**Kick-off: rail-mounted tower storage robot for the braiding hall**

The hall's automation team wants a robot to serve the peg wall where spools of yarn and fine wire are stored. People now lift them from ladders. We build two a year, each for one line.

**Work**
- Take a package standing upright, turn it level and push it onto a peg. It is held by its card tube, 40 mm bore.
- Packages are up to 180 mm across. Payload is 30 kg, rated at the middle of the grip.
- Pegs stand 0.7 to 2.9 m high along 3.8 m of wall. The hand must reach out 500 mm.
- Speeds: 1 m/s along the wall, 0.5 m/s up, 0.3 m/s out, and 45 degrees/s in the turn.
- Carry eight yarn spools (125 mm across, 225 mm high, hand-loaded, 25 kg in all) and lay their yarns along the wall as one band. The band pulls up to 10 N.

**Place**
- Floor length 7.5 m, height 4.5 m, and width 2.0 m with the empty hand drawn in.
- Nothing may be fixed to roof or wall. The concrete floor is up to 7 mm out of level.
- Mass up to 650 kg.
- Dry air with lint and loose yarn.

**Safety**
- The load stays up if power or any one drive part fails.
- A runaway at full speed must end on the track.
- Stops follow IEC 60204-1, category 1. The plant provides a fenced aisle and a cabinet with 400 V supply.

**Making**
Our fitters bolt machine frames together. They have no welding bay and no machine for large frames, and bars come in at 6 m at most. Aim for EUR 25,000 a robot in material and bought parts, without the cabinet.

## Design

**What the wall asks of each axis**

The robot needs travel, lift, reach, a 90 degree turn and a grip. I plan on 415 kg of moving machine. With 30 kg in the hand and 25 kg of spools, 470 kg run at 1 m/s. The load cases are braking at 1.5 m/s², a runaway into the end of the track, and the payload at full reach.

**Standing up without a roof rail**

A single mast on one floor rail would be lighter, but it needs a guide at its head, and the roof is barred. So the tower stands on two floor rails 1,020 mm apart. At full reach the payload hangs 829 mm outside the wall-side rail: 294 N x 0.829 m = 244 N m. The tower's weight, taken at its middle, holds it down with 415 x 9.81 x 0.51 = 2.1 kN m.

The runaway is harder. It brings ½ x 470 x 1² = 235 J, and a 150 mm absorber takes that at 1.6 kN on average, about 1.8 kN at its peak. With the centre of mass about 2 m up, 1.86 m above the absorber, that peak tips the tower with 3.3 kN m. Its weight resists with only 4.6 kN x 0.6 m = 2.8 kN m, so the trailing end pulls upward. Plain wheels would leave the rail. Eight open ball bushing blocks on supported 20 mm shafts hold downward and upward, and a steel claw at each corner reaches round the shaft, 1 mm clear, and pushes loose lint off it.

**A frame the fitters can bolt**

A welded steel tower would have to be straightened and machined, which the shop can't do. Slotted 6063 profile is sawn, bolted and adjusted. The tower is 1,080 x 1,500 mm and reaches 4,000 mm above the floor, with 60 x 60 posts and 60 x 90 beams. Its four portal frames stand at 360 and 720 mm either side of the middle. No beam crosses the 660 mm middle bay between deck and roof, so the handler can pass every level. Diagonals lace the room side, rungs join the posts of the wall side, and steel gussets and knee braces stiffen the corners.

**Rails on an uneven floor**

Profile rails would be stiffer, but they want a straighter bed than a bolted floor track gives, and machining one costs too much here. Self-aligning bushings accept a bolted track. Packs of leaves, 0 to 8 mm thick, level each tie and pad, so the rail beams are held every 594 mm. The beams are 6 m bars with 450 mm extensions. These keep the runners on the shafts through the absorber's stroke. A shaft rail in one piece would be 6.3 m long, 300 mm over the longest bar, so each is two lengths of 3,150 mm, ground square where they butt. They meet 2.8 m from the beams' joint, which the shafts still bridge.

A 12:1 planetary gearbox drives a 40-tooth, module 2 pinion in a floor rack. The 2.6 N m motor gives 2.6 x 12 x 0.95 / 0.04 m = 740 N, and acceleration asks 470 x 1.5 = 705 N. Friction and the motor's own inertia come out of the short-term peak of 2,000 N. At 1 m/s the motor turns at 2,865 rpm of its 3,000.

**Lifting without skew**

A ball screw loses on whip. With a 22 mm core and 3 m between bearings, it becomes critical near 15.1 x 10⁷ x 22 / 3,000² = 369 rpm, while 0.5 m/s at 25 mm lead asks 1,200 rpm. Two belts would have to be kept at equal tension, or the carriage would skew.

Instead, one 25 mm cross shaft carries two pinions in racks on the inner posts, so both sides of the carriage climb together. The loaded carriage, with its share of the cables, is estimated at 107 kg, or 1.05 kN. The drive gives 2.4 x 25 x 0.9 / 0.04 = 1,350 N. Two spring-applied rail brakes hold 1,200 N each, so either one, once closed, holds the carriage even with the gearbox broken.

Two size 20 rails guide it, with blocks 220 mm apart. The payload at full reach loads each block with 294 x 0.78 / (2 x 0.22) = 0.52 kN, against a rating of 17.8 kN.

**Drawing a package in between two arms**

A telescopic fork would be shorter, but it adds a second moving stage. A slide on two fixed arms is simpler, and the open tower has room for them. The arms' centres stand 240 mm apart. The nearest corner, on the reach rack, is 100 mm from the package's axis, so a 180 mm package clears it by 10 mm.

The slide runs 600 mm on size 15 rails. The payload hangs 619 mm ahead of the slide's middle and its blocks stand 98 mm apart, so the payload alone puts about 1.0 kN on the worst one, which is rated at 11.4 kN. The drive gives 560 N, and 51 kg at 2 m/s² ask 102 N.

**Turning and gripping by the bore**

The grip's middle is 239 mm from the tilt axis: 30 x 9.81 x 0.239 = 70 N m, and about 75 N m with the wrist. A 400 W servo on a 100:1 gearbox gives 105 N m. It turns a hollow shaft in two sealed bearings, held by milled forks that a dowelled bridge keeps in line.

A bought self-locking gripper spreads two toothed 7075 fingers inside the tube. Closed, they fit a 35.8 mm circle, so they enter the 40 mm bore freely. Pointing down, they hold 2 x 800 x 0.35 = 560 N against 294 N, if a pull test on card bears out the assumed friction of 0.35. At the root of a finger, 800 N x 50 mm on a 16 x 15 mm section gives 67 MPa, and the payload held level adds about 12.

**Eight yarns on board**

The spools stand on pegs on a side platform opposite the reach. Each yarn rises through a ceramic eye to a tensioner. The band runs on to a tube on the slide. With the hand turned down, the tube's mouth stands 52 mm ahead of the tool plate, so it can lay yarn without the hand in the way.

**Cables across three moving axes**

Servo cables run uncut from a floor connector to their motors. All pass the floor chain, the carriage's go on through a hanging chain, and the slide's also through a small reach chain. The reach chain bends at 75 mm, 7.5 times the 10 mm cable. The floor chain's upper run spans up to about 2.7 m, so its type is rated for 2.8 m unsupported, with its cables in. Two terminal boxes, one on the tower and one on the carriage, serve sensors, stop buttons, rail brakes and gripper.

**Making two a year**

No piece earns a tool of its own.
- **Profiles** are sawn. Braces are mitred and counterbored, so their screws pull square to the post.
- **Gussets, flags and brackets** are laser-cut steel, folded where needed. Bends keep an inner radius of at least the sheet's thickness.
- **Plates** around bearings and guides are milled 6061, or steel on the runners, with each bearing bore and its dowel holes made in one set-up.
- **Pinions and shafts** are C45, turned, and hobbed or ground.
- **Pinion guards** are printed in PA12 powder with 3 mm walls, and keep loose yarn off the teeth.
- **Bought:** rails, racks, gearmotors, gripper, absorbers, chains and corner brackets.

**Building and reaching it**

The track is levelled and anchored first, and the two lengths of each shaft are lined up along a straightedge where they meet. The side walls are built flat and joined by the cross beams. The runners go onto the shafts, the tower is lowered onto them, and they are screwed down from above once they have found the gauge. A shim behind the travel drive sets its mesh. The carriage goes on from outside, then the lift drive and the bench-built handler come through from the room side. Spools are changed with the gate open and the drives cut.

**Check against the brief**

- Two a year: met by processes without tooling.
- Payload 30 kg: met by calculation, 75 of 105 N m. A long package puts its centre further out. At the fingertips it asks about 90 N m. The gripper's jaws aren't shown to bear their 800 N x 64 mm = 51 N m each; its maker must confirm that before it is ordered.
- Tube bore 40 mm, packages 180 mm across: met, with 10 mm to spare when drawn in.
- Upright to level: met, 0 to 90 degrees, but only at full reach.
- Peg heights of 0.7 to 2.9 m: met, 0.56 to 3.27 m when stopping 20 mm short of the buffers.
- Wall length 3.8 m: met, 4.30 m on the same basis. Reach 500 mm: met, 600 mm between buffers.
- Speeds: met by motor speed, at most 2,984 of 3,000 rpm, in the lift. Travel drops to 250 mm/s unless the slide is home, which costs cycle time. The band is laid with the slide out, so there the 1 m/s is missed: the hall's team must say whether 250 mm/s will do, or a faster limit must be worked out.
- Eight spools, 25 kg: places met, platform load to be tested. Laying the band at 10 N: to be tested.
- Length 6.64 of 7.5 m, height 4.01 of 4.5 m at the thickest packs, width 1.78 of 2.0 m: met.
- Nothing on roof or wall: met. Sway at the tower's head is the price, to be worked out for braking at 1.5 m/s² before release, and tested.
- Floor 7 mm out: met, packs take 8 mm.
- Mass: 557 of 650 kg estimated, without the brake and locks still to come, to be weighed.
- Lint and loose yarn: sealed bearings, wipers and guards, to be tested. The racks stay open; if lint packs their teeth, each pinion needs a brush, which isn't in the model yet.
- Load held after a failure: with the power off, every axis has a brake or a self-locking gear. After a break in the lift drive, each rail brake holds 1.2 kN against 1.05 kN, but the lift motor's encoder doesn't notice such a break. A speed sensor on the cross shaft must close them, and the drop before they close is to be tested. For a break in the turn or the grip it is missed, since neither has a second brake: a broken tilt gearbox lets the package swing down to its buffer. The tilt shaft itself must get a spring-applied brake for more than the 90 N m of a long package, and each jaw a spring-applied lock; both add mass to the slide, so the tilt, reach, lift and travel sums must be redone, and each rail brake can bear only 1,200 / 9.81 - 107 = 15 kg more. A sensor on the tilt shaft must close its brake, since the motor's encoder can't see a broken gearbox. Whether such a brake fits is still to be checked: only 53 mm are free between the fork and the reach rack. The model that follows has neither the tilt brake, nor the locks, nor either shaft's sensor yet, and can't be released without them.
- Runaway: 235 J, or 535 J if the drive pushes at its 2,000 N peak through the whole stroke, against a 600 J absorber. That absorber is specified for 460 kg, 10 kg less than the fully loaded tower, so the need is missed, and the stop is still to be tested. Before that, and before release, one specified for at least 470 kg plus the new brake and locks, at 1 m/s with 2,000 N pushing, must take its place, and its stand and anchors, the runners and the track's hold on the floor must be worked out for its peak force, which is above the average of 535 / 0.15 = 3.6 kN. With the drive not pushing, even 3.6 kN tips the tower with 3.6 x 1.86 = 6.7 kN m, twice the 3.3 above, and on runners 1.2 m apart the trailing end then pulls up with (6.7 - 2.8) / 1.2, or over 3 kN. The model that follows still has the absorber specified for 460 kg, with stand, anchors, runners and track hold not yet worked out for the new one's peak force.
- Category 1 stop: provided for by ramped drives and brakes, to be tested. Racks and frame move in the open, so the plant's fence is essential.
- Cost: not costed, so the EUR 25,000 is open until the parts list is priced, before release. Stock profile, the bolted track and one gear module serve it.
- Shop limits: met, no welds, and no bar over 6 m. The price is a joint in each shaft, which has to be aligned.

design.py (build123d, millimetres) builds the pieces and their assembly, and ends with product, the parts list, where each made piece names the folder of its shop programs. Its other words: bodies: what moves as one, the first standing still; joins: how the copies of a body hold; joints: a tree, each at 0 in the pose drawn; stops: copies that meet at the end of a range; couples: gears, screws, belts and cables; cables: drawn only; order: each copy with the way it comes from, and how far; show: about six seconds of the product at work; stands: false if it is held, hung or bolted down; mounted: what a wall, door or bench holds; carries: the load of its use; yearly: how many are made in a year; spec: the ratings, loads, sizes and flows of such a product; drives: what moves each axis; tools: tool points with their payload; unit: two parts of one bought reducer or screw. Part 1 of 4:

FILE: design.py
"""Floor-rail tower robot of slotted aluminium profile: travel, lift, reach, tilt and grip."""

import functools
import itertools
import math
from contextlib import contextmanager

from build123d import *


# Slotted profile, bought anodised: 30 series with 8 mm slots; 20 series with 6 mm slots for the spool frame
CELL, SMALL_CELL = 30, 20
SLOT = CELL / 2  # from a profile's edge to its first slot
SERIES = {
    CELL: dict(mouth=8.2, lip=2.1, room=16.5, upright=5.4, floor=9.2, depth=9, core=6.8, corner=2),
    SMALL_CELL: dict(mouth=6.2, lip=1.6, room=10.6, upright=3.7, floor=5.8, depth=6.1, core=4.2, corner=1.5),
}
SLOT_DEPTH = SERIES[CELL]["depth"]
POST, BEAM = 2 * CELL, 3 * CELL
WEB = 3  # joins the cores of the 60 x 90 beam, so that a post screw's 8 kN (13 N m) gives 150 MPa
CORE_THREAD = 24  # tapped depth in a profile's end
PLATE, STEEL = 12, 6  # milled aluminium plates; laser-cut steel plates
LEAD_IN, CAP_T = 0.5, 3

# Metric screws: coarse pitch, clearance hole, counterbore (diameter, depth), ISO 4762 head (diameter, key)
PITCH = {4: 0.7, 5: 0.8, 6: 1, 8: 1.25, 10: 1.5, 12: 1.75, 14: 2}
CLEAR = {4: 4.5, 5: 5.5, 6: 6.6, 8: 9, 10: 11, 14: 15}
SINK = {5: (10, 5.5), 6: (11, 6.5), 8: (14, 9)}
CAP_HEAD = {4: (7, 3), 5: (8.5, 4), 6: (10, 5), 8: (13, 6)}
WASHERS = {4: (4.3, 12, 1.6), 6: (6.4, 17, 3)}  # DIN 7349, wide and thick enough to bridge a slot: bore, outside, thickness
PLAIN_WASHER, COUNTERSINK = (6.4, 12, 1.6), 13.44  # M6: ISO 7089, and the head of ISO 10642
STRIP_W, STRIP_T = 12, 5  # nut strip
BRACKETS = {20: (18, 17, 3, (11.5,), 4), 30: (28, 28, 4, (18,), 6), 60: (57, 28, 4, (20, 45), 6)}  # leg, width, wall, holes, screw

# Tower
POST_X, END_Y, BAY_Y = 510, 720, 360  # centres of the uprights
BASE_Z, LOW_Z, MID_Z, TOP_Z = 100, 520, 2130, 4000
OUT_X, IN_X, OUT_Y = POST_X + CELL, POST_X - CELL, END_Y + CELL
DECK_Z, ROOF_Z = BASE_Z + BEAM, TOP_Z - BEAM
SPAN, SIDE_L = 2 * IN_X, 2 * (END_Y - CELL)
LADDER, BAY = END_Y - BAY_Y - POST, 2 * BAY_Y - POST
STEP = 400  # pitch of rungs and lacing
RUNG_Z = [375 + STEP * k for k in range(9)]
LACING_Z = [800 + STEP * k for k in range(8)]
STRUT_Z = 2230
KNEE_LEG, ROOF_LEG = 450, 270
BRACE_GRIP, BRACE_HEEL = 10, 6  # a brace's screw: seat above the mitre, offset toward the heel
POST_BOLT_HOLE = 8.5
GUSSET_W, CORNER_H, TEE_H = 190, 210, 260
CORNER_ON_POST = [(u, v) for v in (SLOT, CORNER_H - 20) for u in (SLOT, POST - SLOT)]
CORNER_ON_BEAM = [(u, v) for u in (BEAM, GUSSET_W - 20) for v in (SLOT, BEAM - SLOT)]
TEE_ON_POST = [(u, v * (TEE_H / 2 - 20)) for v in (-1, 1) for u in (SLOT, POST - SLOT)]
TEE_ON_BEAM = [(u, v) for u in (BEAM, GUSSET_W - 20) for v in (-CELL, CELL)]
DECK_T, DECK_GAP, DECK_SCREW_X, DECK_PILOT = 21, 1, 380, (4, 16)
STOP_Z, STOP_BOX, STOP_BASE, STOP_LID, STOP_WALL = 595, 68, 27, 53, 2.5
STOP_HOLES, STOP_ON_POST = [(-20, -27), (20, 27)], [(-SLOT, 0), (SLOT, 0)]  # the station's own 40 x 54 fixing, and its plate's

# Track
SHIM_L, PAD_L, PACK_T = 200, 100, 4  # each pack of leaves is made up to between 0 and 8, to level the rails within 0.2
SHIM_T = PACK_T + STEEL
TRACK_Z = SHIM_T + CELL
TRACK_L, TRACK_MID, TIES = 6000, 252, 6
TIE_PITCH = (TRACK_L - POST) // (TIES - 1)
TIE_Y = [TRACK_MID - TRACK_L / 2 + CELL + TIE_PITCH * k for k in range(TIES)]
EXTENSION_L = 450  # beyond the 6 m stock length, for the absorbers' stroke; the shaft rails and nut strips splice it
TRACK_JOINT, RAIL_MID = TRACK_MID - TRACK_L / 2, TRACK_MID - EXTENSION_L / 2
ALL_TIE_Y, PAD_Y = TIE_Y + [TIE_Y[0] - EXTENSION_L], [y + TIE_PITCH / 2 for y in TIE_Y[:-1]]
JOINT_PAD_Y, PAD_ON_BEAM = TRACK_JOINT - 40, [(PAD_L / 2 - u, 0) for u in (SLOT, POST - SLOT)]
ANCHOR_IN = 20  # from the inner end of a shim or pad
ANCHOR_D, ANCHOR_PITCH, ANCHOR_HOLE = 14, 10, 14.5  # the thread of a concrete screw for a 12 drill
ANCHOR_X, PAD_ANCHOR = OUT_X - SHIM_L + ANCHOR_IN, (ANCHOR_IN - PAD_L / 2, 0)
SHAFT_RAIL_PITCH, SHAFT_RAIL_FOOT, SHAFT_RAIL_H, SHAFT_D, BUSH_H = 150, 5, 27, 20, 50  # SBR20 rail, and the height over its blocks
TRACK_STRIP_HOLES, TRACK_STRIPS = 14, 3
SHAFT_RAIL_HOLES = TRACK_STRIP_HOLES * TRACK_STRIPS // 2  # each shaft is two butted lengths, as bars come in at 6 m at most
SHAFT_RAIL_L = SHAFT_RAIL_PITCH * SHAFT_RAIL_HOLES
# Tandem blocks of 6.5 kN on 100 km: the worst one bears 760 N, and lasts 18,000 km at a load factor of 1.5
BUSH_L, BUSH_W, BUSH_DEEP, BUSH_BORE, SHAFT_LEAD_IN = 104, 54, 39, SHAFT_D + 0.06, 1
BUSH_HOLES = [(u, v) for u in (-38, 38) for v in (-20, 20)]
RUNNER_L, RUNNER_T, RUNNER_BUSH = 300, BASE_Z - TRACK_Z - BUSH_H, 100
RUNNER_ON_BUSH = [(c + u, v) for c in (-RUNNER_BUSH, RUNNER_BUSH) for u, v in BUSH_HOLES]
RUNNER_Y = OUT_Y - RUNNER_L / 2
RUNNER_ON_BEAM = [(u, v) for u in (-CELL, CELL) for v in (-SLOT, SLOT)]  # M6 from above in 8.5 holes: a runner floats 1 each way until it is tightened
CLAW_W, CLAW_DOWN, CLAW_UP, CLAW_BORE, CLAW_MOUTH = 54, 14, 63, 22, 15  # about the shaft's axis; it passes the flags by 3
CLAW_HOLES = [(u, BASE_Z + SLOT - TRACK_Z - SHAFT_RAIL_H) for u in (-SLOT, SLOT)]
BUFFER_BLOCK_W, BUFFER_BLOCK_H, BUFFER_AXIS, BUFFER_THREAD, BUFFER_H, SMALL_BUFFER_H = 40, 54, 32, 26, 20, 10
BUFFER_SCREWS = [(u, v) for u in (-SLOT, SLOT) for v in (-10, 10)]
TROUGH_X, TROUGH_W, TROUGH_H, TROUGH_T, TROUGH_L, TROUGHS = 80, 114, 50, 2, TIE_PITCH - 2, 4
TROUGH_SCREW = 45  # the heads stand beside the chain
DUCT_W, DUCT_H, DUCT_WALL, DUCT_L = 80, 52, 2, TIE_PITCH - 10
TIE_SLOT = TIE_PITCH / 2 - SLOT  # from the middle of a bay to the next tie's slot
CONNECTOR_W, CONNECTOR_DEEP, CONNECTOR_EAR = 130, 38, 75
CONNECTOR_SOCKETS = [(u, 40, 17, 9) for u in (-45, -15, 15, 45)] + [(-30, 15, 23, 19), (0, 15, 12, 8), (30, 15, 17, 1)]  # across, height, size, contacts

# Travel end stops: 470 kg at 1 m/s are 235 J; over the stroke that peaks at 1.8 kN, with 0.5 kN of lift at the trailing runners
# An absorber for the 535 J of a pushing drive brings over 3.6 kN, and over 3 kN of lift: stand, anchors, runners and track are not yet worked out for it
ABSORBER_X, ABSORBER_Z, ABSORBER_STROKE = 240, BASE_Z + BEAM / 2, 150
ABSORBER_D, ABSORBER_PITCH, ABSORBER_L, ABSORBER_NOSE, ABSORBER_NUT = 36, 1.5, 230, 40, (46, 10)
ABSORBER_ROD, ABSORBER_GUIDE, ABSORBER_PISTON, ABSORBER_HEAD = 12, 20, (24, 15), (50, 20)
STAND_T, STAND_EASE, STAND_FOOT, STAND_SIDE, STAND_BORE, STAND_ANCHORS = 10, 1.6, 200, 180, ABSORBER_D + 1, [(u, v) for u in (80, 175) for v in (-60, 60)]
SWITCH_W, SWITCH_T, SWITCH_GRIP, SWITCH_PIVOT, SWITCH_LEVER, SWITCH_ROLLER = 30, 16, 14, 48, 30, 16  # final limits
SWITCH_HOLES = [(-10, 0), (10, 0)]  # EN 50047
LIMIT_CAM_X, LIMIT_CAM_L = IN_X - 50, ABSORBER_STROKE  # holds a final limit open through the absorber's whole stroke
LIMIT_CAM_HOLES = [(LIMIT_CAM_L / 2 - u, 0) for u in (SLOT, POST - SLOT)]

TRAVEL, LIFT, REACH, TILT, GRIP = (-2130, 2210), (-1250, 1500), (0, 600), (0, 90), (0, 10)
OVERALL_L = TRAVEL[1] - TRAVEL[0] + 2 * (OUT_Y + ABSORBER_HEAD[1] + ABSORBER_STROKE + ABSORBER_L)

# Racks and pinions, module 2 at 20 degrees
MODULE, PRESSURE, BACKLASH = 2, 20, 0.12
TOOTH = math.pi * MODULE
RACK_W, RACK_BACK, RACK_HOLE = 20, 18, 10  # face width; back and screws behind the pitch line
TRAVEL_RACK = dict(teeth=756, holes=18, lead=371)  # lead: teeth from its start to the pinion; three butted lengths drawn as one
LIFT_RACK, REACH_RACK = dict(teeth=477, holes=12, lead=220), dict(teeth=112, holes=4, lead=8)
TRAVEL_PINION = dict(teeth=40, face=17, hub=44, length=29, bore=20, screw=6)
LIFT_PINION = dict(teeth=40, face=14, hub=48, length=26, bore=25, screw=6)
REACH_PINION = dict(teeth=20, face=15, hub=30, length=27, bore=14, screw=4)
BIG_R, SMALL_R = MODULE * LIFT_PINION["teeth"] / 2, MODULE * REACH_PINION["teeth"] / 2
KEYS = {14: (5, 2, 2.3), 19: (6, 2.5, 2.8), 20: (6, 2.5, 2.8), 25: (8, 3, 3.3)}  # DIN 6885: width, key above the shaft, groove in the hub
PINION_KEY_L, GEARBOX_KEY_L, KEY_H = 18, 40, 7

# Guards over the pinions, open toward the rack at `front`; `leg` lifts one over a bearing
GUARD_T, GUARD_EAR = 3, 14
TRAVEL_GUARD = dict(radius=45, front=33, depth=32, leg=0, grip=10, ears=[(-43, -52), (-43, 52)])
LIFT_GUARD = dict(radius=45, front=33, depth=63, leg=29, grip=50, ears=[(-35, -52), (-35, 52)])
REACH_GUARD = dict(radius=32, front=13, depth=25, leg=0, grip=10, ears=[(0, -45), (0, 45)])

# Servo motors (IEC 60072 flanges) and gearboxes
BIG_SERVO = dict(side=80, pilot=70, circle=90, screw=6, shaft=19, out=35, length=160, flange=8, rotor=40)
TRAVEL_SERVO = dict(BIG_SERVO, side=96, pilot=80, circle=100, length=190, rotor=60)  # 5.4 kg cm2 against the tower's 51 at the motor
SMALL_SERVO = dict(side=60, pilot=50, circle=70, screw=5, shaft=14, out=30, length=135, flange=7, rotor=30)
TILT_SERVO = dict(SMALL_SERVO, length=160)
SOCKET_UP, SOCKET_BACK, PLUG_L = 13, 36, 32
TRAVEL_GEAR = dict(side=80, pilot=60, circle=70, screw=6, shaft=20, out=40, key=25, motor=115)
ANGLE_GEAR = dict(side=60, pilot=40, circle=52, screw=5, shaft=14, out=35, key=25, motor=85, axis=56, seal=34)
TILT_GEAR = dict(TRAVEL_GEAR, key=32, axis=48, seal=44)
PILOT_H, TAPPED = 3, 13
LIFT_GEAR_SIDE, LIFT_GEAR_W, LIFT_GEAR_MOTOR, LIFT_GEAR_HUB = 90, 80, 150, 38
LIFT_GEAR_HOLES = [(u, v) for u in (-33, 33) for v in (-33, 33)]
DRIVE_Y, DRIVE_L, DRIVE_LEG, DRIVE_WALL = 495, 128, 120, 10  # the travel drive's angle
DRIVE_SHIM = 3  # sets the mesh; it is ground, or made up with foil, to between 2 and 4 at fitting
TRAVEL_RACK_X = OUT_X + SLOT + RACK_HOLE
DRIVE_AXIS = TRAVEL_RACK_X + BIG_R - OUT_X - DRIVE_SHIM
DRIVE_Z = TRACK_Z + 2 + TRAVEL_GEAR["out"] - DRIVE_WALL
DRIVE_GUARD = [(DRIVE_AXIS - u, v) for u, v in TRAVEL_GUARD["ears"]]
DRIVE_ON_BEAM = [(y, z - DRIVE_Z) for y in (-54, 54) for z in (BASE_Z + SLOT, DECK_Z - SLOT)]

# Profile rails, sizes 20 and 15
RAIL_PITCH = 60
LIFT_RAIL = dict(w=20, h=17.5, waist=14.6, hole=6, head=9.5, sink=8.5, screw=5, holes=51, top=30, gap=4.6, block=(77.5, 50.5, 44), grid=(36, 32), deep=6)
REACH_RAIL = dict(w=15, h=15, waist=11, hole=4.5, head=7.5, sink=5.3, screw=4, holes=13, top=28, gap=4.3, block=(61.4, 39.4, 34), grid=(26, 26), deep=5)
LIFT_RAIL_Y, LIFT_RAIL_Z = BAY_Y + SLOT, 1940
RAIL_BRAKE, BRAKE_COIL = dict(LIFT_RAIL, block=(120, 110, 44)), (100, 35)  # two hold 2.4 kN, against 1.05 kN of loaded carriage

# Flanged bearing unit UCFL205
UCFL_A = 130  # length of the flange
UCFL_W = 68  # width of the flange
UCFL_E = 99  # bolt spacing
UCFL_HOLE = 16  # bolt hole
UCFL_G = 14  # flange thickness
UCFL_HUB = 27  # height of the housing
UCFL_I = 16  # height of the bearing's middle
UCFL_BORE = 25  # shaft diameter
UCFL_SEAT = 52  # ball seat of the insert
UCFL_B = 34.1  # inner ring's length
UCFL_SHORT = 14.3  # inner ring from the middle to its short end
UCFL_BO = 17  # insert's outer ring width
UCFL_RIM = 33.7  # inner ring's outside
UCFL_GRUB = 6  # two grub screws, 120 degrees apart
UCFL_KEY = 3  # hexagon key for them
UCFL_END = 5  # grub screws from the long end

# Lift carriage
CARRIAGE_Z, CARRIAGE_H, CARRIAGE_Y = 1600, 430, 435
CARRIAGE_MID = CARRIAGE_Z + CARRIAGE_H / 2
CARRIAGE_X = OUT_X + LIFT_RAIL["top"]  # inner face of the carriage plates
FRAME_X = CARRIAGE_X + PLATE  # inner face of the carriage beams
CARRIAGE_PLATE_IN, LIFT_BLOCK_Z = 245, 110
BED_Z = CARRIAGE_Z + POST
ARM_Z = BED_Z + PLATE
CHEEK_X, CHEEK_Y, CHEEK_H, CHEEK_SLOPE = 400, 250, 298, 90
CHEEK_W, CHEEK_MID = CARRIAGE_X - CHEEK_X, CHEEK_Y + PLATE / 2
LIFT_RACK_X = IN_X + SLOT - RACK_HOLE
CROSS_X, CROSS_Z, CROSS_D, CROSS_L = LIFT_RACK_X - BIG_R, 1900, 25, 640  # cross shaft
CROSS_GROUND, LIFT_PINION_Y = CROSS_D - 0.01, BAY / 2 - 6  # h7; the pinions' outer faces
LIFT_GEAR_Y = -60  # the gearbox's face on the torque arm
PINION_KEY_Y, GEARBOX_KEY_Y = (CROSS_L - PINION_KEY_L) / 2 - 3, LIFT_GEAR_Y + LIFT_GEAR_W / 2
CHEEK_SHAFT, CHEEK_BORE = (CROSS_X - CHEEK_X, CROSS_Z - ARM_Z), 40
CHEEK_BOLTS = [(CHEEK_SHAFT[0], CHEEK_SHAFT[1] + s * UCFL_E / 2) for s in (-1, 1)]
CHEEK_GUARD = [(CHEEK_SHAFT[0] + u, CHEEK_SHAFT[1] + v) for u, v in LIFT_GUARD["ears"]]
PLATE_ON_CHEEK = [(CHEEK_MID, v) for v in (-120, -40, 40, 120)]  # one plate serves both sides; the upper hole stays empty
CHEEK_BACK_SCREWS, CHEEK_FOOT_SCREWS, EDGE_THREAD = [CARRIAGE_MID + v - ARM_Z for _, v in PLATE_ON_CHEEK[:-1]], (30, 80, 130), 16
MAST_X, MAST_Z, MAST_L = CHEEK_X + 10, 1700, 550
CHEEK_MAST = [(MAST_X - CHEEK_X, v) for v in (50, 130)]
PLATE_ON_BLOCKS = [(LIFT_RAIL_Y + a * LIFT_RAIL["grid"][1] / 2, c * LIFT_BLOCK_Z + b * LIFT_RAIL["grid"][0] / 2) for c in (-1, 0, 1) for b in (-1, 1) for a in (-1, 1)]
PLATE_ON_BEAMS = [(u, s * (CARRIAGE_H / 2 - v)) for s in (-1, 1) for v in (SLOT, POST - SLOT) for u in (280, 410)]
PLATE_ON_UPRIGHT = [(CARRIAGE_Y - SLOT, v) for v in (-LIFT_BLOCK_Z, LIFT_BLOCK_Z)]
TORQUE_T, TORQUE_FLANGE, TORQUE_HALF, TORQUE_BORE = 4, 70, 44, 42
TORQUE_SHAFT = (FRAME_X - CROSS_X, CARRIAGE_Z + CARRIAGE_H - CELL - CROSS_Z)
TORQUE_ON_BEAM = [(y, z) for y in (-SLOT, SLOT) for z in (28, 56)]

# Handler
ARM_X, ARM_Y, ARM_L = 30, 120, RAIL_PITCH * REACH_RAIL["holes"]
BED_L, BED_NOSE_Y, BED_STEP, BED_R = FRAME_X + POST - CHEEK_X, 230, 160, 8
BED_ON_ARMS = [(u, s * ARM_Y + v) for u in (20, 150) for s in (-1, 1) for v in (-SLOT, SLOT)]
BED_ON_BEAM = [(BED_L - u, s * v) for u in (SLOT, POST - SLOT) for s in (-1, 1) for v in (175, 210)]
BED_ON_CHEEKS = [(u, s * CHEEK_MID) for s in (-1, 1) for u in CHEEK_FOOT_SCREWS]
LOOP_Y, LOOP_SCREW, BED_CHAIN_X = -200, 33, 40
BED_CHAIN = [(BED_CHAIN_X, LOOP_Y + s * LOOP_SCREW) for s in (-1, 1)]
SLIDE_L, SLIDE_W, SLIDE_BLOCK, SLIDE_EAR = 160, 310, 49, 30
SLIDE_X, SLIDE_Z = ARM_X + SMALL_BUFFER_H + SLIDE_L / 2, ARM_Z + POST + REACH_RAIL["top"]
REACH_RACK_Y = ARM_Y - SLOT - RACK_HOLE
REACH_GEAR_Y = REACH_RACK_Y - SMALL_R
SLIDE_ON_BLOCKS = [(a * SLIDE_BLOCK + c * REACH_RAIL["grid"][0] / 2, b * (ARM_Y + SLOT) + d * REACH_RAIL["grid"][1] / 2) for b, a, c, d in itertools.product((-1, 1), repeat=4)]
SLIDE_ON_BOOM = [(u, v) for u in (-65, 0, 65) for v in (-SLOT, SLOT)]
SLIDE_GUARD = [(v, REACH_GEAR_Y + u) for u, v in REACH_GUARD["ears"]]
SLIDE_CHAIN, SLIDE_EAR_L = [(0, LOOP_Y + s * LOOP_SCREW) for s in (-1, 1)], 242
LOOP_R = 75  # the reach chain's bend, as its screened servo cables ask
TOW_L, TOW_H = 2 * (SLIDE_EAR_L + LOOP_Y), ARM_Z + 2 * LOOP_R - SLIDE_Z - PLATE  # carries that chain's moving end
END_STOP_H, END_STOP_EAR, END_BUFFER = 106, 11, (145, SLIDE_Z + PLATE / 2 - ARM_Z)
ARM_CORES = [(ARM_Y + u, CELL + v) for u in (-SLOT, SLOT) for v in (-SLOT, SLOT)]
TRAY_L, TRAY_W, TRAY_T, TRAY_ACCESS = 360, 80, 2, 14
TRAY_ON_ARM = [(y, SLOT + TRAY_T) for y in (-140, 140)]
BOOM_L, TILT_X, TILT_Z = 340, 500, SLIDE_Z + CELL
FORK_R, FORK_BACK, FORK_KNEE, FORK_T, FORK_BORE, FORK_CHIN = 46, 290, 120, 10, 44, (40, 58)
FORK_SCREW_X = (276, 229, 182, 135)
FORK_SINK = 6  # the tilt gearbox's screw heads lie flush, short of its pilot's recess
FORK_ON_BOOM = [(-u, -CELL - v) for v in (SLOT, POST - SLOT) for u in FORK_SCREW_X]
FORK_CLEATS = [(-150, 0), (-100, 0)]
BRIDGE_W, BRIDGE_H, BRIDGE_AT, BRIDGE_BUFFER = 40, 35, (-63, -39.5), -6.5  # dowels the forks together, and stops the tilt near -2.5 and 93
BRIDGE_SCREWS, BRIDGE_DOWELS = [(-12, 9), (12, -9)], [(-12, -9), (12, 9)]
FORK_ON_BRIDGE, FORK_DOWELS = ([(BRIDGE_AT[0] + u, BRIDGE_AT[1] + v) for u, v in holes] for holes in (BRIDGE_SCREWS, BRIDGE_DOWELS))
BEARING_D, BEARING_OUT, BEARING_W, BEARING_RACE = 35, 47, 7, 38.8  # 6807
BEARING_SEAT, BEARING_BORE = BEARING_D + 0.01, BEARING_OUT + 0.01  # ground to k6; bored to H7
IDLER_DEPTH = BEARING_W + 0.3  # the end float takes up the tolerance of the boom's width
TILT_SHAFT_D, TILT_KEYED, TILT_RELIEF, TILT_PIN, TILT_PIN_Y, TILT_COLLAR = 38, 38, 27, 8, 12, (42, 2)
BLOCK_R, BLOCK_L, BLOCK_W, TAIL_L, TAIL_H, TAIL_R = 30, 70, POST - 6, 72, 18, 11
TOOL_SIDE, ADAPTER_SIDE, DOWEL, DOWEL_IN = 120, 110, 6, 8
PIN_PRESS = 0.02  # the tilt block is reamed this much under its pins
TOOL_X = TILT_X + BLOCK_L + PLATE
TOOL_THREADS = [(u, v) for u in (-45, 45) for v in (-45, 45)]
TOOL_ON_BLOCK = [(u, v) for u in (-18, 18) for v in (-18, 18)]
TOOL_DOWELS = [(-20, 0), (20, 0)]
GRIPPER_HOLES = [(u, v) for u in (-30, 30) for v in (-20, 20)]
GRIPPER_L, GRIPPER_W, GRIPPER_H, JAW_H, JAW_W, JAW_T, JAW_GROOVE, JAW_SCREW = 108, 60, 70, 14, 38, 30, 3, 29
FINGER_IN, FINGER_OUT, FINGER_T, FINGER_FOOT, FINGER_L, FINGER_NOSE = 1, 16, 16, 14, 100, (5, 12)
FINGER_R, FINGER_TEETH, FINGER_PITCH, FINGER_BITE = 4.5, 11, 7, 1.4  # scallops leave teeth that bite into the card tube
FINGER_Z = GRIPPER_H + JAW_H - JAW_GROOVE

# The yarn's way from the creel to the handler; with the hand turned down, its tube stands foremost
YARN_D, YARN_Y, YARN_Z = 0.6, -70, TILT_Z - BEAM + SLOT
YARN_TUBE_D, YARN_TUBE_L, YARN_TUBE_THREAD, YARN_BORE = 8, 245, 36, 4
HOLDER_T, HOLDER_FOOT, HOLDER_LEG, HOLDER_X = 4, 82, 44, 113
HOLDER_ON_FORK, HOLDER_EYE = [(u - HOLDER_X, 0) for u in FORK_SCREW_X[-2:]], -YARN_Y - CELL - FORK_T
TENSIONER_SIDE, TENSIONER_T, TENSIONER_EYE, TENSIONER_SCREW = 44, 3, 12, (0, -14)

# Chains, boxes and sensors
CHAIN_R, CHAIN_Y, CHAIN_WALL, CHAIN_SCREW, CHAIN_TONGUE, CHAIN_TOP = 200, 200, 3, 38, 4, 2310
HANGING_CHAIN = dict(width=60, height=30, screw=CHAIN_SCREW, relief=36)  # inside sizes; height of the strain relief
FLOOR_CHAIN, REACH_CHAIN = dict(width=70, height=30, screw=TROUGH_SCREW, relief=50), dict(width=40, height=16, screw=LOOP_SCREW, relief=22)
CHAIN_AXIS, LOOP_AXIS = (chain["height"] / 2 + CHAIN_WALL for chain in (HANGING_CHAIN, REACH_CHAIN))
MAST_T, MAST_WEB, MAST_WING, MAST_LOW, MAST_WING_H, MAST_H = 3, 110, 165, 1990, 210, 340
MAST_FACE = MAST_X - SLOT - MAST_T
CHAIN_X = MAST_FACE - CHAIN_AXIS
BOX_W, BOX_H, BOX_BASE, BOX_LID, BOX_WALL, GLAND_H = 120, 160, 58, 12, 4, 20
BOX_HOLES = [(u, v) for u in (-40, 40) for v in (-SLOT, SLOT)]
TRUNK_U, TRUNK_W, LEAD_U, LEAD_W = (-30, 30), 30, (-44, -22, 0, 22, 44), 15  # two M20 glands, and five M12
TERMINALS, TERMINAL_PITCH, TERMINAL_V = 20, 5.2, 9
TRUNK_D, EARTH_D, THIN_D, CABLE_PITCH, LEAD_OFF, CABLE_BEND = 10, 7, 5, 11, 7, 3.45  # bend radius in diameters
CHAIN_END_L, CHAIN_LOW, FLOOR_BEND_Y, LOOP_X = 74, 930, 2220, 40 - LOOP_R
CLEAT_W, TRUNK_CLEAT_Z, TRUNK_CLEAT_X = 16, (700, 1250, 1550, 2020), -250
TRUNK_CLEAT = dict(sizes=(EARTH_D, *[TRUNK_D] * 4), offsets=[20 + CABLE_PITCH * k for k in range(5)], axis=LEAD_OFF, height=14)
LEAD_CLEAT = dict(sizes=(THIN_D, THIN_D), offsets=(14, 21), axis=LEAD_OFF, height=13)
LUG_T, LUG_L, LUG_AXIS = 2, 22, 4
DECK_CABLE, DECK_CABLE_D = (-405, 305), 20
MAST_BOX, BASE_BOX_X = (100, 110), -35
MAST_ON_POST = [(v, MAST_WEB - SLOT) for v in (30, 230)]
MAST_CHAIN = [(CHAIN_TOP - MAST_LOW, CHAIN_Y - CHEEK_Y + MAST_WEB + s * CHAIN_SCREW) for s in (-1, 1)]
HANGER_T, HANGER_L, HANGER_FOOT = 4, 180, 70
HANGER_ON_BEAM = [(y, z) for y in (-CELL, CELL) for z in (28, 56)]
HANGER_CHAIN = [(BAY / 2 - CHAIN_Y + s * CHAIN_SCREW, 20) for s in (-1, 1)]
FLAG_W, FLAG_T, FLAG_EDGE, FLAG_LINE = 54, 3, 10, 36  # the sensor passes FLAG_LINE beside the slot
TRAVEL_FLAG_L, LIFT_FLAG_L, FLAG_BEYOND = 400, 130, 8  # end zones: at 1.5 m/s2 travel stops in 333 and lift in 83
SENSOR_D, SENSOR_HOLE, SENSOR_PITCH, SENSOR_L, SENSOR_GAP = 12, 12.5, 1, 50, 3
LIFT_SENSOR_Y, TRAVEL_SENSOR_Y = BAY_Y - SLOT - FLAG_LINE, END_Y - SLOT
SENSOR_X, SENSOR_T, SENSOR_FOOT, SENSOR_LEG, SENSOR_DROP = 458, 4, 70, 52, BASE_Z - SHIM_T - SLOT - FLAG_LINE
SENSOR_ON_BEAM = [(28, 0), (56, 0)]

# Spool platform and its frame
OUTRIGGER_Y, OUTRIGGER_L = (LADDER + CELL) / 2, 280
RISER_L, RISER_H, RISER_T, RISER_FLANGE, RISER_HOLE, RISER_PITCH = 260, 100, 3, 36, 21, 200
SPOOL_TRAY_Z = DECK_Z + RISER_H
CREEL_BAR, CREEL_IN = 300, 555
CREEL_Y, CREEL_OUT = (CREEL_BAR + SMALL_CELL) / 2, CREEL_IN + CREEL_BAR + SMALL_CELL
CREEL_Z, CREEL_MID, CREEL_TOP = SPOOL_TRAY_Z + STEEL, 1270, 1530
CREEL_POSTS = [(-x, s * CREEL_Y) for s in (-1, 1) for x in (CREEL_IN, CREEL_OUT)]
PEGS = [(-615, -240), (-765, -240), (-615, -80), (-755, 0), (-890, 0), (-615, 80), (-615, 240), (-765, 240)]
SPOOL_TRAY = [(-542, 272), (-790, 272), (-892, 172), (-922, 20)]  # half of the outline
RISER_X = -OUT_X - OUTRIGGER_L / 2
TRAY_ON_RISERS = [(RISER_X + a * RISER_PITCH / 2, b * (OUTRIGGER_Y + 2 * RISER_HOLE - RISER_T)) for b in (-1, 1) for a in (-1, 1)]
PEG_COLLAR, PEG_COLLAR_H, PEG_D, PEG_H, PEG_NOSE, PEG_STUD = 50, 10, 39, 70, (6, 20), 20
SPOOL_D, SPOOL_H, SPOOL_BORE, SPOOL_TUBE = 125, 225, 40, 48
ROD_D, ROD_THREAD, ROD_Z = 12, 12, (1120, 1420)
GUIDE_X, GUIDE_L, GUIDE_W, GUIDE_T, GUIDE_EYE, GUIDE_PITCH = -660, 560, 40, 6, 8, 74
CREEL_ARM_L, STAY_X, STAY_L = 240, 715, 2 * BAY_Y + POST


# ---------------------------------------------------------------- features that many pieces share

UP = (Align.CENTER, Align.CENTER, Align.MIN)
DOWN = (Align.CENTER, Align.CENTER, Align.MAX)
X, Y, Z = Vector(1, 0, 0), Vector(0, 1, 0), Vector(0, 0, 1)
BOTH = (-1, 1)


def at(origin, z=Z, x=None):
    """A place with its own z, and its own x if that matters."""
    z = Vector(z)
    return Plane(origin=origin, x_dir=x or (Y if abs(z.X) > 0.9 else X), z_dir=z).location


def on_face(points, height):
    return [(x, y, height) for x, y in points]


def row(count, pitch):
    return [(k - (count - 1) / 2) * pitch for k in range(count)]


def bolt_square(circle, centre=(0, 0)):
    """Four holes on a bolt circle, on the diagonals."""
    return [(centre[0] + a * circle / math.sqrt(8), centre[1] + b * circle / math.sqrt(8)) for a, b in ((1, 1), (-1, 1), (-1, -1), (1, -1))]


def cores(nx, ny, cell=CELL):
    return [(x, y) for x in row(nx, cell) for y in row(ny, cell)]


def drilled_depth(d, thread):
    return thread + 3 * PITCH[d]


@functools.cache
def tapped_hole(d, thread):
    """What a blind tapped hole takes away, from z = 0 down."""
    with BuildPart(mode=Mode.PRIVATE) as hole:
        Cylinder(d / 2, thread, align=DOWN)
        Cylinder((d - PITCH[d]) / 2, drilled_depth(d, thread), align=DOWN)
    return hole.part


@functools.cache
def profile_section(nx, ny, cell=CELL):
    """Slotted profile of nx by ny cells: a slot to each outer cell face, a core in each cell, a void between the cells."""
    s = SERIES[cell]
    half = [(s["mouth"] / 2, -1), (s["mouth"] / 2, s["lip"]), (s["room"] / 2, s["lip"]), (s["room"] / 2, s["upright"]), (s["floor"] / 2, s["depth"])]
    narrow, wide = (cell - s["room"]) / 2 - 2, s["depth"]
    with BuildSketch(mode=Mode.PRIVATE) as section:
        RectangleRounded(nx * cell, ny * cell, s["corner"])
        for turn, along, across in ((0, nx, ny), (90, ny, nx), (180, nx, ny), (270, ny, nx)):
            with Locations([Rot(0, 0, turn) * Pos(u, -across * cell / 2) for u in row(along, cell)]):
                Polygon(*half, *[(-u, v) for u, v in reversed(half)], align=None, mode=Mode.SUBTRACT)
        for turn, along, across in ((0, nx, ny), (90, ny, nx)):
            face = across * cell / 2
            end = [(wide, face - wide - 1.5), (narrow, face - narrow - 1.5), (narrow, face - s["lip"])]
            end += [(-u, v) for u, v in reversed(end)]
            for u in row(along - 1, cell):
                with Locations(Rot(0, 0, turn) * Pos(u, 0)):
                    Polygon(*end, *[(-a, -b) for a, b in end], align=None, mode=Mode.SUBTRACT)
        if (nx, ny) == (2, 3):
            with GridLocations(cell, 0, 2, 1):
                Rectangle(WEB, 2 * cell)
            with GridLocations(0, 2 * cell, 1, 2):
                Rectangle(cell, WEB)
        with Locations(cores(nx, ny, cell)):
            Circle(s["core"] / 2, mode=Mode.SUBTRACT)
    return section.sketch


def profile(nx, ny, length, cell=CELL, tapped=False):
    """A sawn length of profile along z; tapped: M8 in every core, at both ends."""
    section = profile_section(nx, ny, cell)
    with BuildPart(mode=Mode.PRIVATE) as bar:
        extrude(section, amount=length, dir=Z)
        if tapped:
            with Locations(on_face(cores(nx, ny), 0) + on_face(cores(nx, ny), length)):
                Cylinder(4, 2 * CORE_THREAD, mode=Mode.SUBTRACT)
    return bar.part


def mitre_sides(parallel):
    """For each end of a brace: the end along z, and the side along x that its screw's head lies on."""
    return [(end, end if parallel else 1) for end in BOTH]


def brace_seats(leg, parallel=False):
    """The two screw seats of a mitred brace; each looks away from its mitre, with x along the slot below."""
    seats = []
    for end, side in mitre_sides(parallel):
        out, heel = Vector(side, 0, -end).normalized(), Vector(-side, 0, -end).normalized()
        seats.append(at(Z * (end * leg / math.sqrt(2)) + out * BRACE_GRIP + heel * BRACE_HEEL, out, heel))
    return seats


def brace(leg, parallel=False):
    """30 x 30 profile mitred at 45 degrees: across a corner that lies toward -x, or between two parallel posts."""
    section, half = profile_section(1, 1), leg / math.sqrt(2)
    with BuildPart() as bar:
        extrude(section, amount=half + CELL, both=True)
        for end, side in mitre_sides(parallel):
            split(bisect_by=Plane((0, 0, end * half), z_dir=(side, 0, -end)))
        with Locations(brace_seats(leg, parallel)):
            Cylinder(SINK[6][0] / 2, POST, align=UP, mode=Mode.SUBTRACT)
            Cylinder(CLEAR[6] / 2, CELL, mode=Mode.SUBTRACT)
    return bar.part


def folded_angle(t, base, flange, length, ease=1):
    """Sheet folded once at a radius of `ease` thicknesses: the base lies on z = 0 toward +x, the flange stands at x = 0."""
    with BuildPart(mode=Mode.PRIVATE) as sheet:
        with BuildSketch(Plane.XZ) as section:
            Polygon((0, 0), (base, 0), (base, t), (t, t), (t, flange), (0, flange), align=None)
            fillet(section.vertices().sort_by_distance((t, t, 0))[0], ease * t)
            fillet(section.vertices().sort_by_distance((0, 0, 0))[0], (ease + 1) * t)
        extrude(amount=length / 2, both=True)
    return sheet.part


def in_flange(points, t):
    return [at((t, y, z), X) for y, z in points]


# ---------------------------------------------------------------- profiles


def make_track_beam():
    return profile(2, 1, TRACK_L)


def make_rack_beam():
    return profile(3, 1, TRACK_L)  # the third slot carries the travel rack


def make_track_extension():
    return profile(2, 1, EXTENSION_L)


def make_track_tie():
    bar = profile(2, 1, SPAN)
    with BuildPart() as tie:
        add(bar)
        with Locations([at((0, SLOT, IN_X + s * ANCHOR_X), Y) for s in BOTH]):
            Hole(ANCHOR_HOLE / 2)
    return tie.part


def make_corner_post():
    return profile(2, 2, TOP_Z - BASE_Z)


def make_inner_post():
    return profile(2, 2, ROOF_Z - DECK_Z, tapped=True)


SIDE_BEAM_BOLTS = [(x, SIDE_L / 2 + s * BAY_Y + z) for s in BOTH for x, z in cores(2, 2)]


def make_side_beam():
    bar = profile(2, 3, SIDE_L)
    with BuildPart() as beam:
        add(bar)
        with Locations([at((x, BEAM / 2, z), Y) for x, z in SIDE_BEAM_BOLTS]):
            CounterBoreHole(POST_BOLT_HOLE / 2, SINK[8][0] / 2, SINK[8][1])
    return beam.part


RUNNER_BOLTS = [(x, SIDE_L / 2 + s * RUNNER_Y + z) for s in BOTH for z, x in RUNNER_ON_BEAM]


def make_foot_beam():
    bar = make_side_beam()
    with BuildPart() as beam:
        add(bar)
        with Locations([at((x, -BEAM / 2, z), -Y) for x, z in RUNNER_BOLTS]):
            CounterBoreHole(POST_BOLT_HOLE / 2, SINK[8][0] / 2, SINK[8][1])
    return beam.part


def make_cross_beam():
    return profile(2, 3, SPAN)


def make_low_crossbar():
    return profile(2, 2, SPAN)


def make_rung():
    return profile(1, 1, LADDER)


def make_knee_brace():
    return brace(KNEE_LEG)


def make_lacing():
    return brace(LADDER, parallel=True)


def make_bay_brace():
    return brace(LADDER)


def make_roof_brace():
    return brace(ROOF_LEG)


def make_carriage_beam():
    return profile(2, 2, 2 * CARRIAGE_Y)


def make_carriage_upright():
    return profile(2, 1, CARRIAGE_H - 2 * POST)


def make_mast():
    return profile(1, 1, MAST_L)


def make_reach_arm():
    return profile(2, 2, ARM_L, tapped=True)


def make_boom():
    return profile(2, 2, BOOM_L)


def make_outrigger():
    return profile(2, 1, OUTRIGGER_L)


def make_platform_beam():
    return profile(2, 1, LADDER)


def make_frame_arm():
    return profile(2, 1, CREEL_ARM_L)


def make_frame_stay():
    bar = profile(1, 1, STAY_L)
    with BuildPart() as stay:
        add(bar)
        with Locations([at((0, SLOT, STAY_L / 2 + s * CREEL_Y), Y) for s in BOTH]):
            Hole(CLEAR[4] / 2)
        with Locations([at((0, SLOT, z), Y) for z in (SLOT, STAY_L - SLOT)]):
            Hole(CLEAR[6] / 2)
    return stay.part


def make_rear_frame_post():
    bar = profile(1, 1, CREEL_TOP - CREEL_Z, SMALL_CELL)
    with BuildPart() as post:
        add(bar)
        Cylinder(2.5, EDGE_THREAD, align=UP, mode=Mode.SUBTRACT)  # M5
    return post.part


def make_front_frame_post():
    bar = make_rear_frame_post()
    with BuildPart() as post:
        add(bar)
        with Locations([at((SMALL_CELL / 2, 0, z - CREEL_Z), X) for z in ROD_Z]):
            Hole(CLEAR[4] / 2)
    return post.part


def make_frame_bar():
    return profile(1, 1, CREEL_BAR, SMALL_CELL)


def nut_strip(holes, pitch, d):
    with BuildPart() as strip:
        Box(holes * pitch - STRIP_W, STRIP_W, STRIP_T, align=DOWN)
        with GridLocations(pitch, 0, holes, 1):
            Hole(d / 2)
    return strip.part


def make_track_nut_strip():
    return nut_strip(TRACK_STRIP_HOLES, SHAFT_RAIL_PITCH, 5)


def make_lift_nut_strip():
    return nut_strip(LIFT_RAIL["holes"] // 3, RAIL_PITCH, LIFT_RAIL["screw"])


def make_reach_nut_strip():
    return nut_strip(REACH_RAIL["holes"], RAIL_PITCH, REACH_RAIL["screw"])


# ---------------------------------------------------------------- laser-cut and folded pieces


def make_corner_gusset():
    with BuildPart() as gusset:
        with BuildSketch() as outline:
            Polygon((0, 0), (GUSSET_W, 0), (GUSSET_W, BEAM), (POST, CORNER_H), (0, CORNER_H), align=None)
            fillet(outline.vertices(), 3)
        extrude(amount=STEEL)
        with Locations(CORNER_ON_POST + CORNER_ON_BEAM):
            Hole(CLEAR[6] / 2)
    return gusset.part


def make_tee_gusset():
    with BuildPart() as gusset:
        with BuildSketch() as outline:
            Polygon((0, -TEE_H / 2), (POST, -TEE_H / 2), (GUSSET_W, -BEAM / 2), (GUSSET_W, BEAM / 2), (POST, TEE_H / 2), (0, TEE_H / 2), align=None)
            fillet(outline.vertices(), 3)
        extrude(amount=STEEL)
        with Locations(TEE_ON_POST + TEE_ON_BEAM):
            Hole(CLEAR[6] / 2)
    return gusset.part


def make_rail_claw():
    with BuildPart() as claw:
        with BuildSketch():
            with Locations((0, (CLAW_UP - CLAW_DOWN) / 2)):
                RectangleRounded(CLAW_W, CLAW_UP + CLAW_DOWN, 3)
            Circle(CLAW_BORE / 2, mode=Mode.SUBTRACT)
            Rectangle(CLAW_MOUTH, CELL, align=(Align.CENTER, Align.MAX), mode=Mode.SUBTRACT)
        extrude(amount=STEEL)
        with Locations(CLAW_HOLES):
            Hole(CLEAR[6] / 2)
    return claw.part


def make_shim():
    with BuildPart() as shim:
        with BuildSketch():
            RectangleRounded(SHIM_L, POST, 3)
        extrude(amount=STEEL)
        with Locations((ANCHOR_IN - SHIM_L / 2, 0)):
            Hole(ANCHOR_HOLE / 2)
    return shim.part


def make_rail_pad():
    with BuildPart() as pad:  # screwed under a rail beam between two ties, and anchored on its inner side
        with BuildSketch():
            RectangleRounded(PAD_L, POST, 3)
        extrude(amount=STEEL)
        with Locations(PAD_ANCHOR):
            Hole(ANCHOR_HOLE / 2)
        with Locations([at(p, -Z) for p in on_face(PAD_ON_BEAM, 0)]):
            CounterSinkHole(CLEAR[6] / 2, COUNTERSINK / 2, counter_sink_angle=90)
    return pad.part


def make_absorber_stand():
    sheet = folded_angle(STAND_T, STAND_FOOT, STAND_SIDE, STAND_SIDE, STAND_EASE)
    with BuildPart() as stand:
        add(sheet)
        with Locations(STAND_ANCHORS):
            Hole(ANCHOR_HOLE / 2)
        with Locations(in_flange([(0, ABSORBER_Z)], STAND_T)):
            Hole(STAND_BORE / 2)
    return stand.part


def make_drive_shim():
    with BuildPart() as shim:
        with BuildSketch():
            with Locations((0, BASE_Z + BEAM / 2 - DRIVE_Z)):
                RectangleRounded(DRIVE_L, BEAM, 3)
        extrude(amount=DRIVE_SHIM)
        with Locations(DRIVE_ON_BEAM):
            Hole(CLEAR[6] / 2)
    return shim.part


def make_anchor_plate():
    with BuildPart() as plate:  # spreads the anchor's pull over the tie's webs
        with BuildSketch():
            RectangleRounded(POST, POST, 3)
        extrude(amount=STEEL)
        Hole(ANCHOR_HOLE / 2)
    return plate.part


def flag_holes(length):
    return [(u, 0) for u in row(2, length - POST)]


def limit_flag(length, holes):
    with BuildPart() as flag:
        with BuildSketch():
            with Locations((0, FLAG_W / 2 - FLAG_EDGE)):
                RectangleRounded(length, FLAG_W, 3)
        extrude(amount=FLAG_T)
        with Locations(holes):
            Hole(CLEAR[6] / 2)
    return flag.part


def make_travel_flag():
    return limit_flag(TRAVEL_FLAG_L, flag_holes(TRAVEL_FLAG_L))


def make_lift_flag():
    return limit_flag(LIFT_FLAG_L, flag_holes(LIFT_FLAG_L))


def make_limit_cam():
    return limit_flag(LIMIT_CAM_L, LIMIT_CAM_HOLES)


HOME_DROP = 12  # the home sensor's bracket passes under the rear stop
REAR_STOP_THREADS = [(s * END_BUFFER[0], END_BUFFER[1]) for s in BOTH] + [(0, u - HOME_DROP) for u, _ in SENSOR_ON_BEAM]


def make_rear_stop():
    with BuildPart() as stop:
        with BuildSketch():
            RectangleRounded(2 * (END_BUFFER[0] + END_STOP_EAR), END_STOP_H, 3, align=(Align.CENTER, Align.MIN))
        extrude(amount=STEEL)
        with Locations([(s * u, v) for s in BOTH for u, v in ARM_CORES]):
            Hole(CLEAR[8] / 2)
        with Locations(REAR_STOP_THREADS):
            Hole(3)  # M6
        with Locations((YARN_Y, YARN_Z - ARM_Z)):
            Hole(GUIDE_EYE / 2)
    return stop.part


def make_front_stop():
    inner, outer = END_BUFFER[0] - END_STOP_EAR, END_BUFFER[0] + END_STOP_EAR
    with BuildPart() as stop:
        with BuildSketch() as outline:
            Polygon((ARM_Y - CELL, 0), (outer, 0), (outer, END_STOP_H), (inner, END_STOP_H), (inner, POST + SLOT), (ARM_Y - CELL, POST), align=None)
            fillet(outline.vertices(), 3)
        extrude(amount=STEEL)
        with Locations(ARM_CORES):
            Hole(CLEAR[8] / 2)
        with Locations(END_BUFFER):
            Hole(3)  # M6
    return stop.part


def make_spool_tray():
    with BuildPart() as tray:
        with BuildSketch() as outline:
            Polygon(*SPOOL_TRAY, *[(x, -y) for x, y in reversed(SPOOL_TRAY)], align=None)
            fillet(outline.vertices(), 20)
        extrude(amount=STEEL)
        for points, screw in ((PEGS, 10), (TRAY_ON_RISERS, 6)):
            with Locations(points):
                Hole(CLEAR[screw] / 2)
        with Locations(CREEL_POSTS):
            Hole(2.9)  # ISO 273 coarse, for M5
    return tray.part


def make_thread_guide():
    with BuildPart() as guide:
        with BuildSketch():
            RectangleRounded(GUIDE_L, GUIDE_W, 10)
        extrude(amount=GUIDE_T)
        with GridLocations(GUIDE_PITCH, 0, len(PEGS), 1):
            Hole(GUIDE_EYE / 2)  # for each spool's ceramic eye
        with GridLocations(2 * CREEL_Y, 0, 2, 1):
            Hole(CLEAR[4] / 2)
    return guide.part


def make_trough():
    with BuildPart() as trough:
        with BuildSketch(Plane.XZ):
            with Locations((0, TROUGH_H)):
                RectangleRounded(TROUGH_W, 2 * TROUGH_H, 2 * TROUGH_T)
                RectangleRounded(TROUGH_W - 2 * TROUGH_T, 2 * (TROUGH_H - TROUGH_T), TROUGH_T, mode=Mode.SUBTRACT)
                Rectangle(TROUGH_W, TROUGH_H, align=(Align.CENTER, Align.MIN), mode=Mode.SUBTRACT)
        extrude(amount=TROUGH_L / 2, both=True)
        with GridLocations(2 * TROUGH_SCREW, 2 * TIE_SLOT, 2, 2):
            Hole(CLEAR[6] / 2)
    return trough.part


def make_riser():
    half = folded_angle(RISER_T, RISER_FLANGE, RISER_H / 2, RISER_L)
    with BuildPart() as riser:
        with Locations(Location(), at((RISER_T, 0, RISER_H), -Z, -X)):
            add(half)
        with Locations([(x, s * RISER_PITCH / 2) for x in (RISER_HOLE, RISER_T - RISER_HOLE) for s in BOTH]):
            Hole(CLEAR[6] / 2)
    return riser.part


def make_cable_tray():
    half = folded_angle(TRAY_T, TRAY_W / 2, CELL, TRAY_L)
    with BuildPart() as tray:
        with Locations(Location(), at((TRAY_W, 0, 0), Z, -X)):
            add(half)
        with Locations(in_flange(TRAY_ON_ARM, TRAY_W)):  # the driver passes through the outer wall
            CounterBoreHole(CLEAR[6] / 2, TRAY_ACCESS / 2, TRAY_W / 2)
    return tray.part


def barrel_bracket(t, foot, leg, holes, height):
    """An angle that holds an M12 barrel at that height."""
    sheet = folded_angle(t, foot, leg, CELL)
    with BuildPart() as bracket:
        add(sheet)
        with Locations(holes):
            Hole(CLEAR[6] / 2)
        with Locations(in_flange([(0, height)], t)):
            Hole(SENSOR_HOLE / 2)
    return bracket.part


SENSOR_BRACKET = (SENSOR_T, SENSOR_FOOT, SENSOR_LEG, SENSOR_ON_BEAM, SENSOR_DROP)
TUBE_HOLDER = (HOLDER_T, HOLDER_FOOT, HOLDER_LEG, HOLDER_ON_FORK, HOLDER_EYE)


def make_sensor_bracket():
    return barrel_bracket(*SENSOR_BRACKET)


def make_tube_holder():
    return barrel_bracket(*TUBE_HOLDER)


def make_chain_hanger():
    sheet = folded_angle(HANGER_T, HANGER_L, HANGER_FOOT, BEAM)
    with BuildPart() as hanger:
        add(sheet)
        with Locations(HANGER_CHAIN + in_flange(HANGER_ON_BEAM, HANGER_T)):
            Hole(CLEAR[6] / 2)
    return hanger.part


TORQUE_BLADE = [(CELL, CELL), (CELL, -CELL)] + [(TORQUE_SHAFT[0] + a * TORQUE_HALF, TORQUE_SHAFT[1] + b * TORQUE_HALF) for a, b in ((1, -1), (1, 1), (-1, 1))]


def make_torque_arm():
    sheet = folded_angle(TORQUE_T, CELL, TORQUE_FLANGE, POST)
    with BuildPart() as arm:
        add(sheet)
        with BuildSketch():
            Polygon(*TORQUE_BLADE, align=None)
        extrude(amount=TORQUE_T)
        with Locations(TORQUE_SHAFT):
            Hole(TORQUE_BORE / 2)
            with Locations(LIFT_GEAR_HOLES):
                Hole(CLEAR[6] / 2)
        with Locations(in_flange(TORQUE_ON_BEAM, TORQUE_T)):
            Hole(CLEAR[6] / 2)
    return arm.part


def make_mast_bracket():
    sheet = folded_angle(MAST_T, MAST_WING, MAST_WEB, MAST_WING_H)
    with BuildPart() as bracket:
        with Locations((0, MAST_WING_H / 2)):
            add(sheet)
        with Locations((0, 0, MAST_WEB)):  # the web runs on up to the chain's end
            Box(MAST_T, MAST_H, MAST_WEB - 3 * MAST_T, align=(Align.MIN, Align.MIN, Align.MAX))
        with Locations(MAST_BOX), Locations(BOX_HOLES):
            Hole(CLEAR[6] / 2)
        with Locations(in_flange(MAST_ON_POST + MAST_CHAIN, MAST_T)):
            Hole(CLEAR[6] / 2)
    return bracket.part


# ---------------------------------------------------------------- milled and routed pieces


def deck_pilots(bay):
    return [(a * DECK_SCREW_X, b * (bay / 2 - BRACKETS[30][3][0])) for a in (-1, 0, 1) for b in BOTH]


def deck_panel(bay):
    with BuildPart() as panel:
        with BuildSketch():
            RectangleRounded(SPAN - 2 * DECK_GAP, bay - 2 * DECK_GAP, 3)
        extrude(amount=DECK_T)
        with Locations(on_face(deck_pilots(bay), DECK_T)):
            Hole(DECK_PILOT[0] / 2, DECK_PILOT[1])
    return panel.part


def make_end_deck():
    return deck_panel(LADDER)

def make_middle_deck():
    panel = deck_panel(BAY)
    with BuildPart() as deck:
        add(panel)
        with Locations((DECK_CABLE[0], -DECK_CABLE[1])):  # for the travel sensor's lead
            Hole(DECK_CABLE_D / 2)
    return deck.part


def make_runner_plate():
    with BuildPart() as plate:
        with BuildSketch():
            RectangleRounded(RUNNER_L, POST, 3)
        extrude(amount=RUNNER_T)
        with Locations(on_face(RUNNER_ON_BUSH, RUNNER_T)):
            CounterBoreHole(CLEAR[6] / 2, SINK[6][0] / 2, SINK[6][1])
        with Locations(RUNNER_ON_BEAM):
            Hole(3)  # M6
    return plate.part


def make_buffer_block():
    thread = tapped_hole(8, BUFFER_THREAD)
    with BuildPart() as block:
        Box(POST, BUFFER_BLOCK_W, BUFFER_BLOCK_H, align=UP)
        with Locations(BUFFER_SCREWS):
            Hole(CLEAR[6] / 2)
        with Locations(at((0, BUFFER_BLOCK_W / 2, BUFFER_AXIS), Y)):
            add(thread, mode=Mode.SUBTRACT)
    return block.part


def make_station_plate():
    with BuildPart() as plate:
        with BuildSketch():
            RectangleRounded(STOP_BOX, STOP_BOX, 5)
        extrude(amount=PLATE)
        with Locations(on_face(STOP_ON_POST, PLATE)):
            CounterBoreHole(CLEAR[6] / 2, SINK[6][0] / 2, SINK[6][1])
        with Locations(STOP_HOLES):
            Hole(2)  # M4
    return plate.part


def make_drive_angle():
    with BuildPart() as angle:
        Box(DRIVE_LEG, DRIVE_L, DRIVE_WALL, align=(Align.MIN, Align.CENTER, Align.MIN))
        Box(DRIVE_WALL, DRIVE_L, DRIVE_LEG, align=(Align.MIN, Align.CENTER, Align.MIN))
        with Locations((DRIVE_AXIS, 0)):
            Hole(TRAVEL_GEAR["pilot"] / 2)
        with Locations(bolt_square(TRAVEL_GEAR["circle"], (DRIVE_AXIS, 0)) + DRIVE_GUARD + in_flange(DRIVE_ON_BEAM, DRIVE_WALL)):
            Hole(CLEAR[6] / 2)
        chamfer(mouth(angle, TRAVEL_GEAR["pilot"], DRIVE_WALL), LEAD_IN)
    return angle.part


def mouth(part, d, z):
    """The rim of the bore of that diameter at that height."""
    return [e for e in part.edges().filter_by(GeomType.CIRCLE) if abs(e.radius - d / 2) < 1e-3 and abs(e.arc_center.Z - z) < 1e-3]


def make_carriage_plate():
    with BuildPart() as plate:
        with BuildSketch():
            with Locations(((CARRIAGE_PLATE_IN + CARRIAGE_Y) / 2, 0)):
                RectangleRounded(CARRIAGE_Y - CARRIAGE_PLATE_IN, CARRIAGE_H, 5)
        extrude(amount=PLATE)
        with Locations(on_face(PLATE_ON_BLOCKS, PLATE)):
            CounterBoreHole(CLEAR[5] / 2, SINK[5][0] / 2, SINK[5][1])
        with Locations(PLATE_ON_BEAMS + PLATE_ON_UPRIGHT + PLATE_ON_CHEEK):
            Hole(CLEAR[6] / 2)
        with Locations((LIFT_SENSOR_Y, 0)):
            Hole(SENSOR_HOLE / 2)
    return plate.part


def make_cheek():
    thread = tapped_hole(6, EDGE_THREAD)
    with BuildPart() as cheek:
        with BuildSketch() as outline:
            Polygon((0, 0), (CHEEK_W, 0), (CHEEK_W, CHEEK_H - CHEEK_SLOPE), (CHEEK_W - CHEEK_SLOPE, CHEEK_H), (0, CHEEK_H), align=None)
            fillet(outline.vertices(), 5)
        extrude(amount=PLATE)
        for points, d in (([CHEEK_SHAFT], CHEEK_BORE), (CHEEK_BOLTS, CLEAR[14]), (CHEEK_MAST, CLEAR[6])):
            with Locations(points):
                Hole(d / 2)
        with Locations(CHEEK_GUARD):
            Hole(3)  # M6
        with Locations([at((CHEEK_W, v, PLATE / 2), X) for v in CHEEK_BACK_SCREWS] + [at((u, 0, PLATE / 2), -Y) for u in CHEEK_FOOT_SCREWS]):
            add(thread, mode=Mode.SUBTRACT)
    return cheek.part


def make_bed_plate():
    half = [(BED_L, BED_NOSE_Y), (BED_STEP, BED_NOSE_Y), (BED_STEP, CHEEK_Y + PLATE + 4), (0, CHEEK_Y + PLATE + 4)]
    with BuildPart() as bed:
        with BuildSketch() as outline:
            Polygon(*half, *[(x, -y) for x, y in reversed(half)], align=None)
            fillet(outline.vertices(), BED_R)
        extrude(amount=PLATE)
        with Locations(BED_ON_ARMS + BED_ON_BEAM + BED_ON_CHEEKS):
            Hole(CLEAR[6] / 2)
        with Locations(BED_CHAIN):
            Hole(3)  # M6
    return bed.part


def make_slide_plate():
    with BuildPart() as slide:
        with BuildSketch() as outline:
            Rectangle(SLIDE_L, SLIDE_W)
            Rectangle(SLIDE_EAR, SLIDE_EAR_L, align=(Align.CENTER, Align.MAX))
            fillet(outline.vertices().filter_by_position(Axis.X, -SLIDE_EAR, SLIDE_EAR), BED_R)
        extrude(amount=PLATE)
        with Locations((0, REACH_GEAR_Y)):
            Hole(ANGLE_GEAR["pilot"] / 2)
        for points, d in ((SLIDE_ON_BLOCKS, CLEAR[4]), (bolt_square(ANGLE_GEAR["circle"], (0, REACH_GEAR_Y)), CLEAR[5]), (SLIDE_ON_BOOM, CLEAR[6])):
            with Locations(points):
                Hole(d / 2)
        with Locations(SLIDE_CHAIN + SLIDE_GUARD):
            Hole(3)  # M6
        chamfer(mouth(slide, ANGLE_GEAR["pilot"], PLATE), LEAD_IN)
    return slide.part


def make_towing_block():
    with BuildPart() as block:
        Box(SLIDE_EAR, TOW_L, TOW_H, align=UP)
        with GridLocations(0, 2 * LOOP_SCREW, 1, 2):
            Hole(CLEAR[6] / 2)
    return block.part
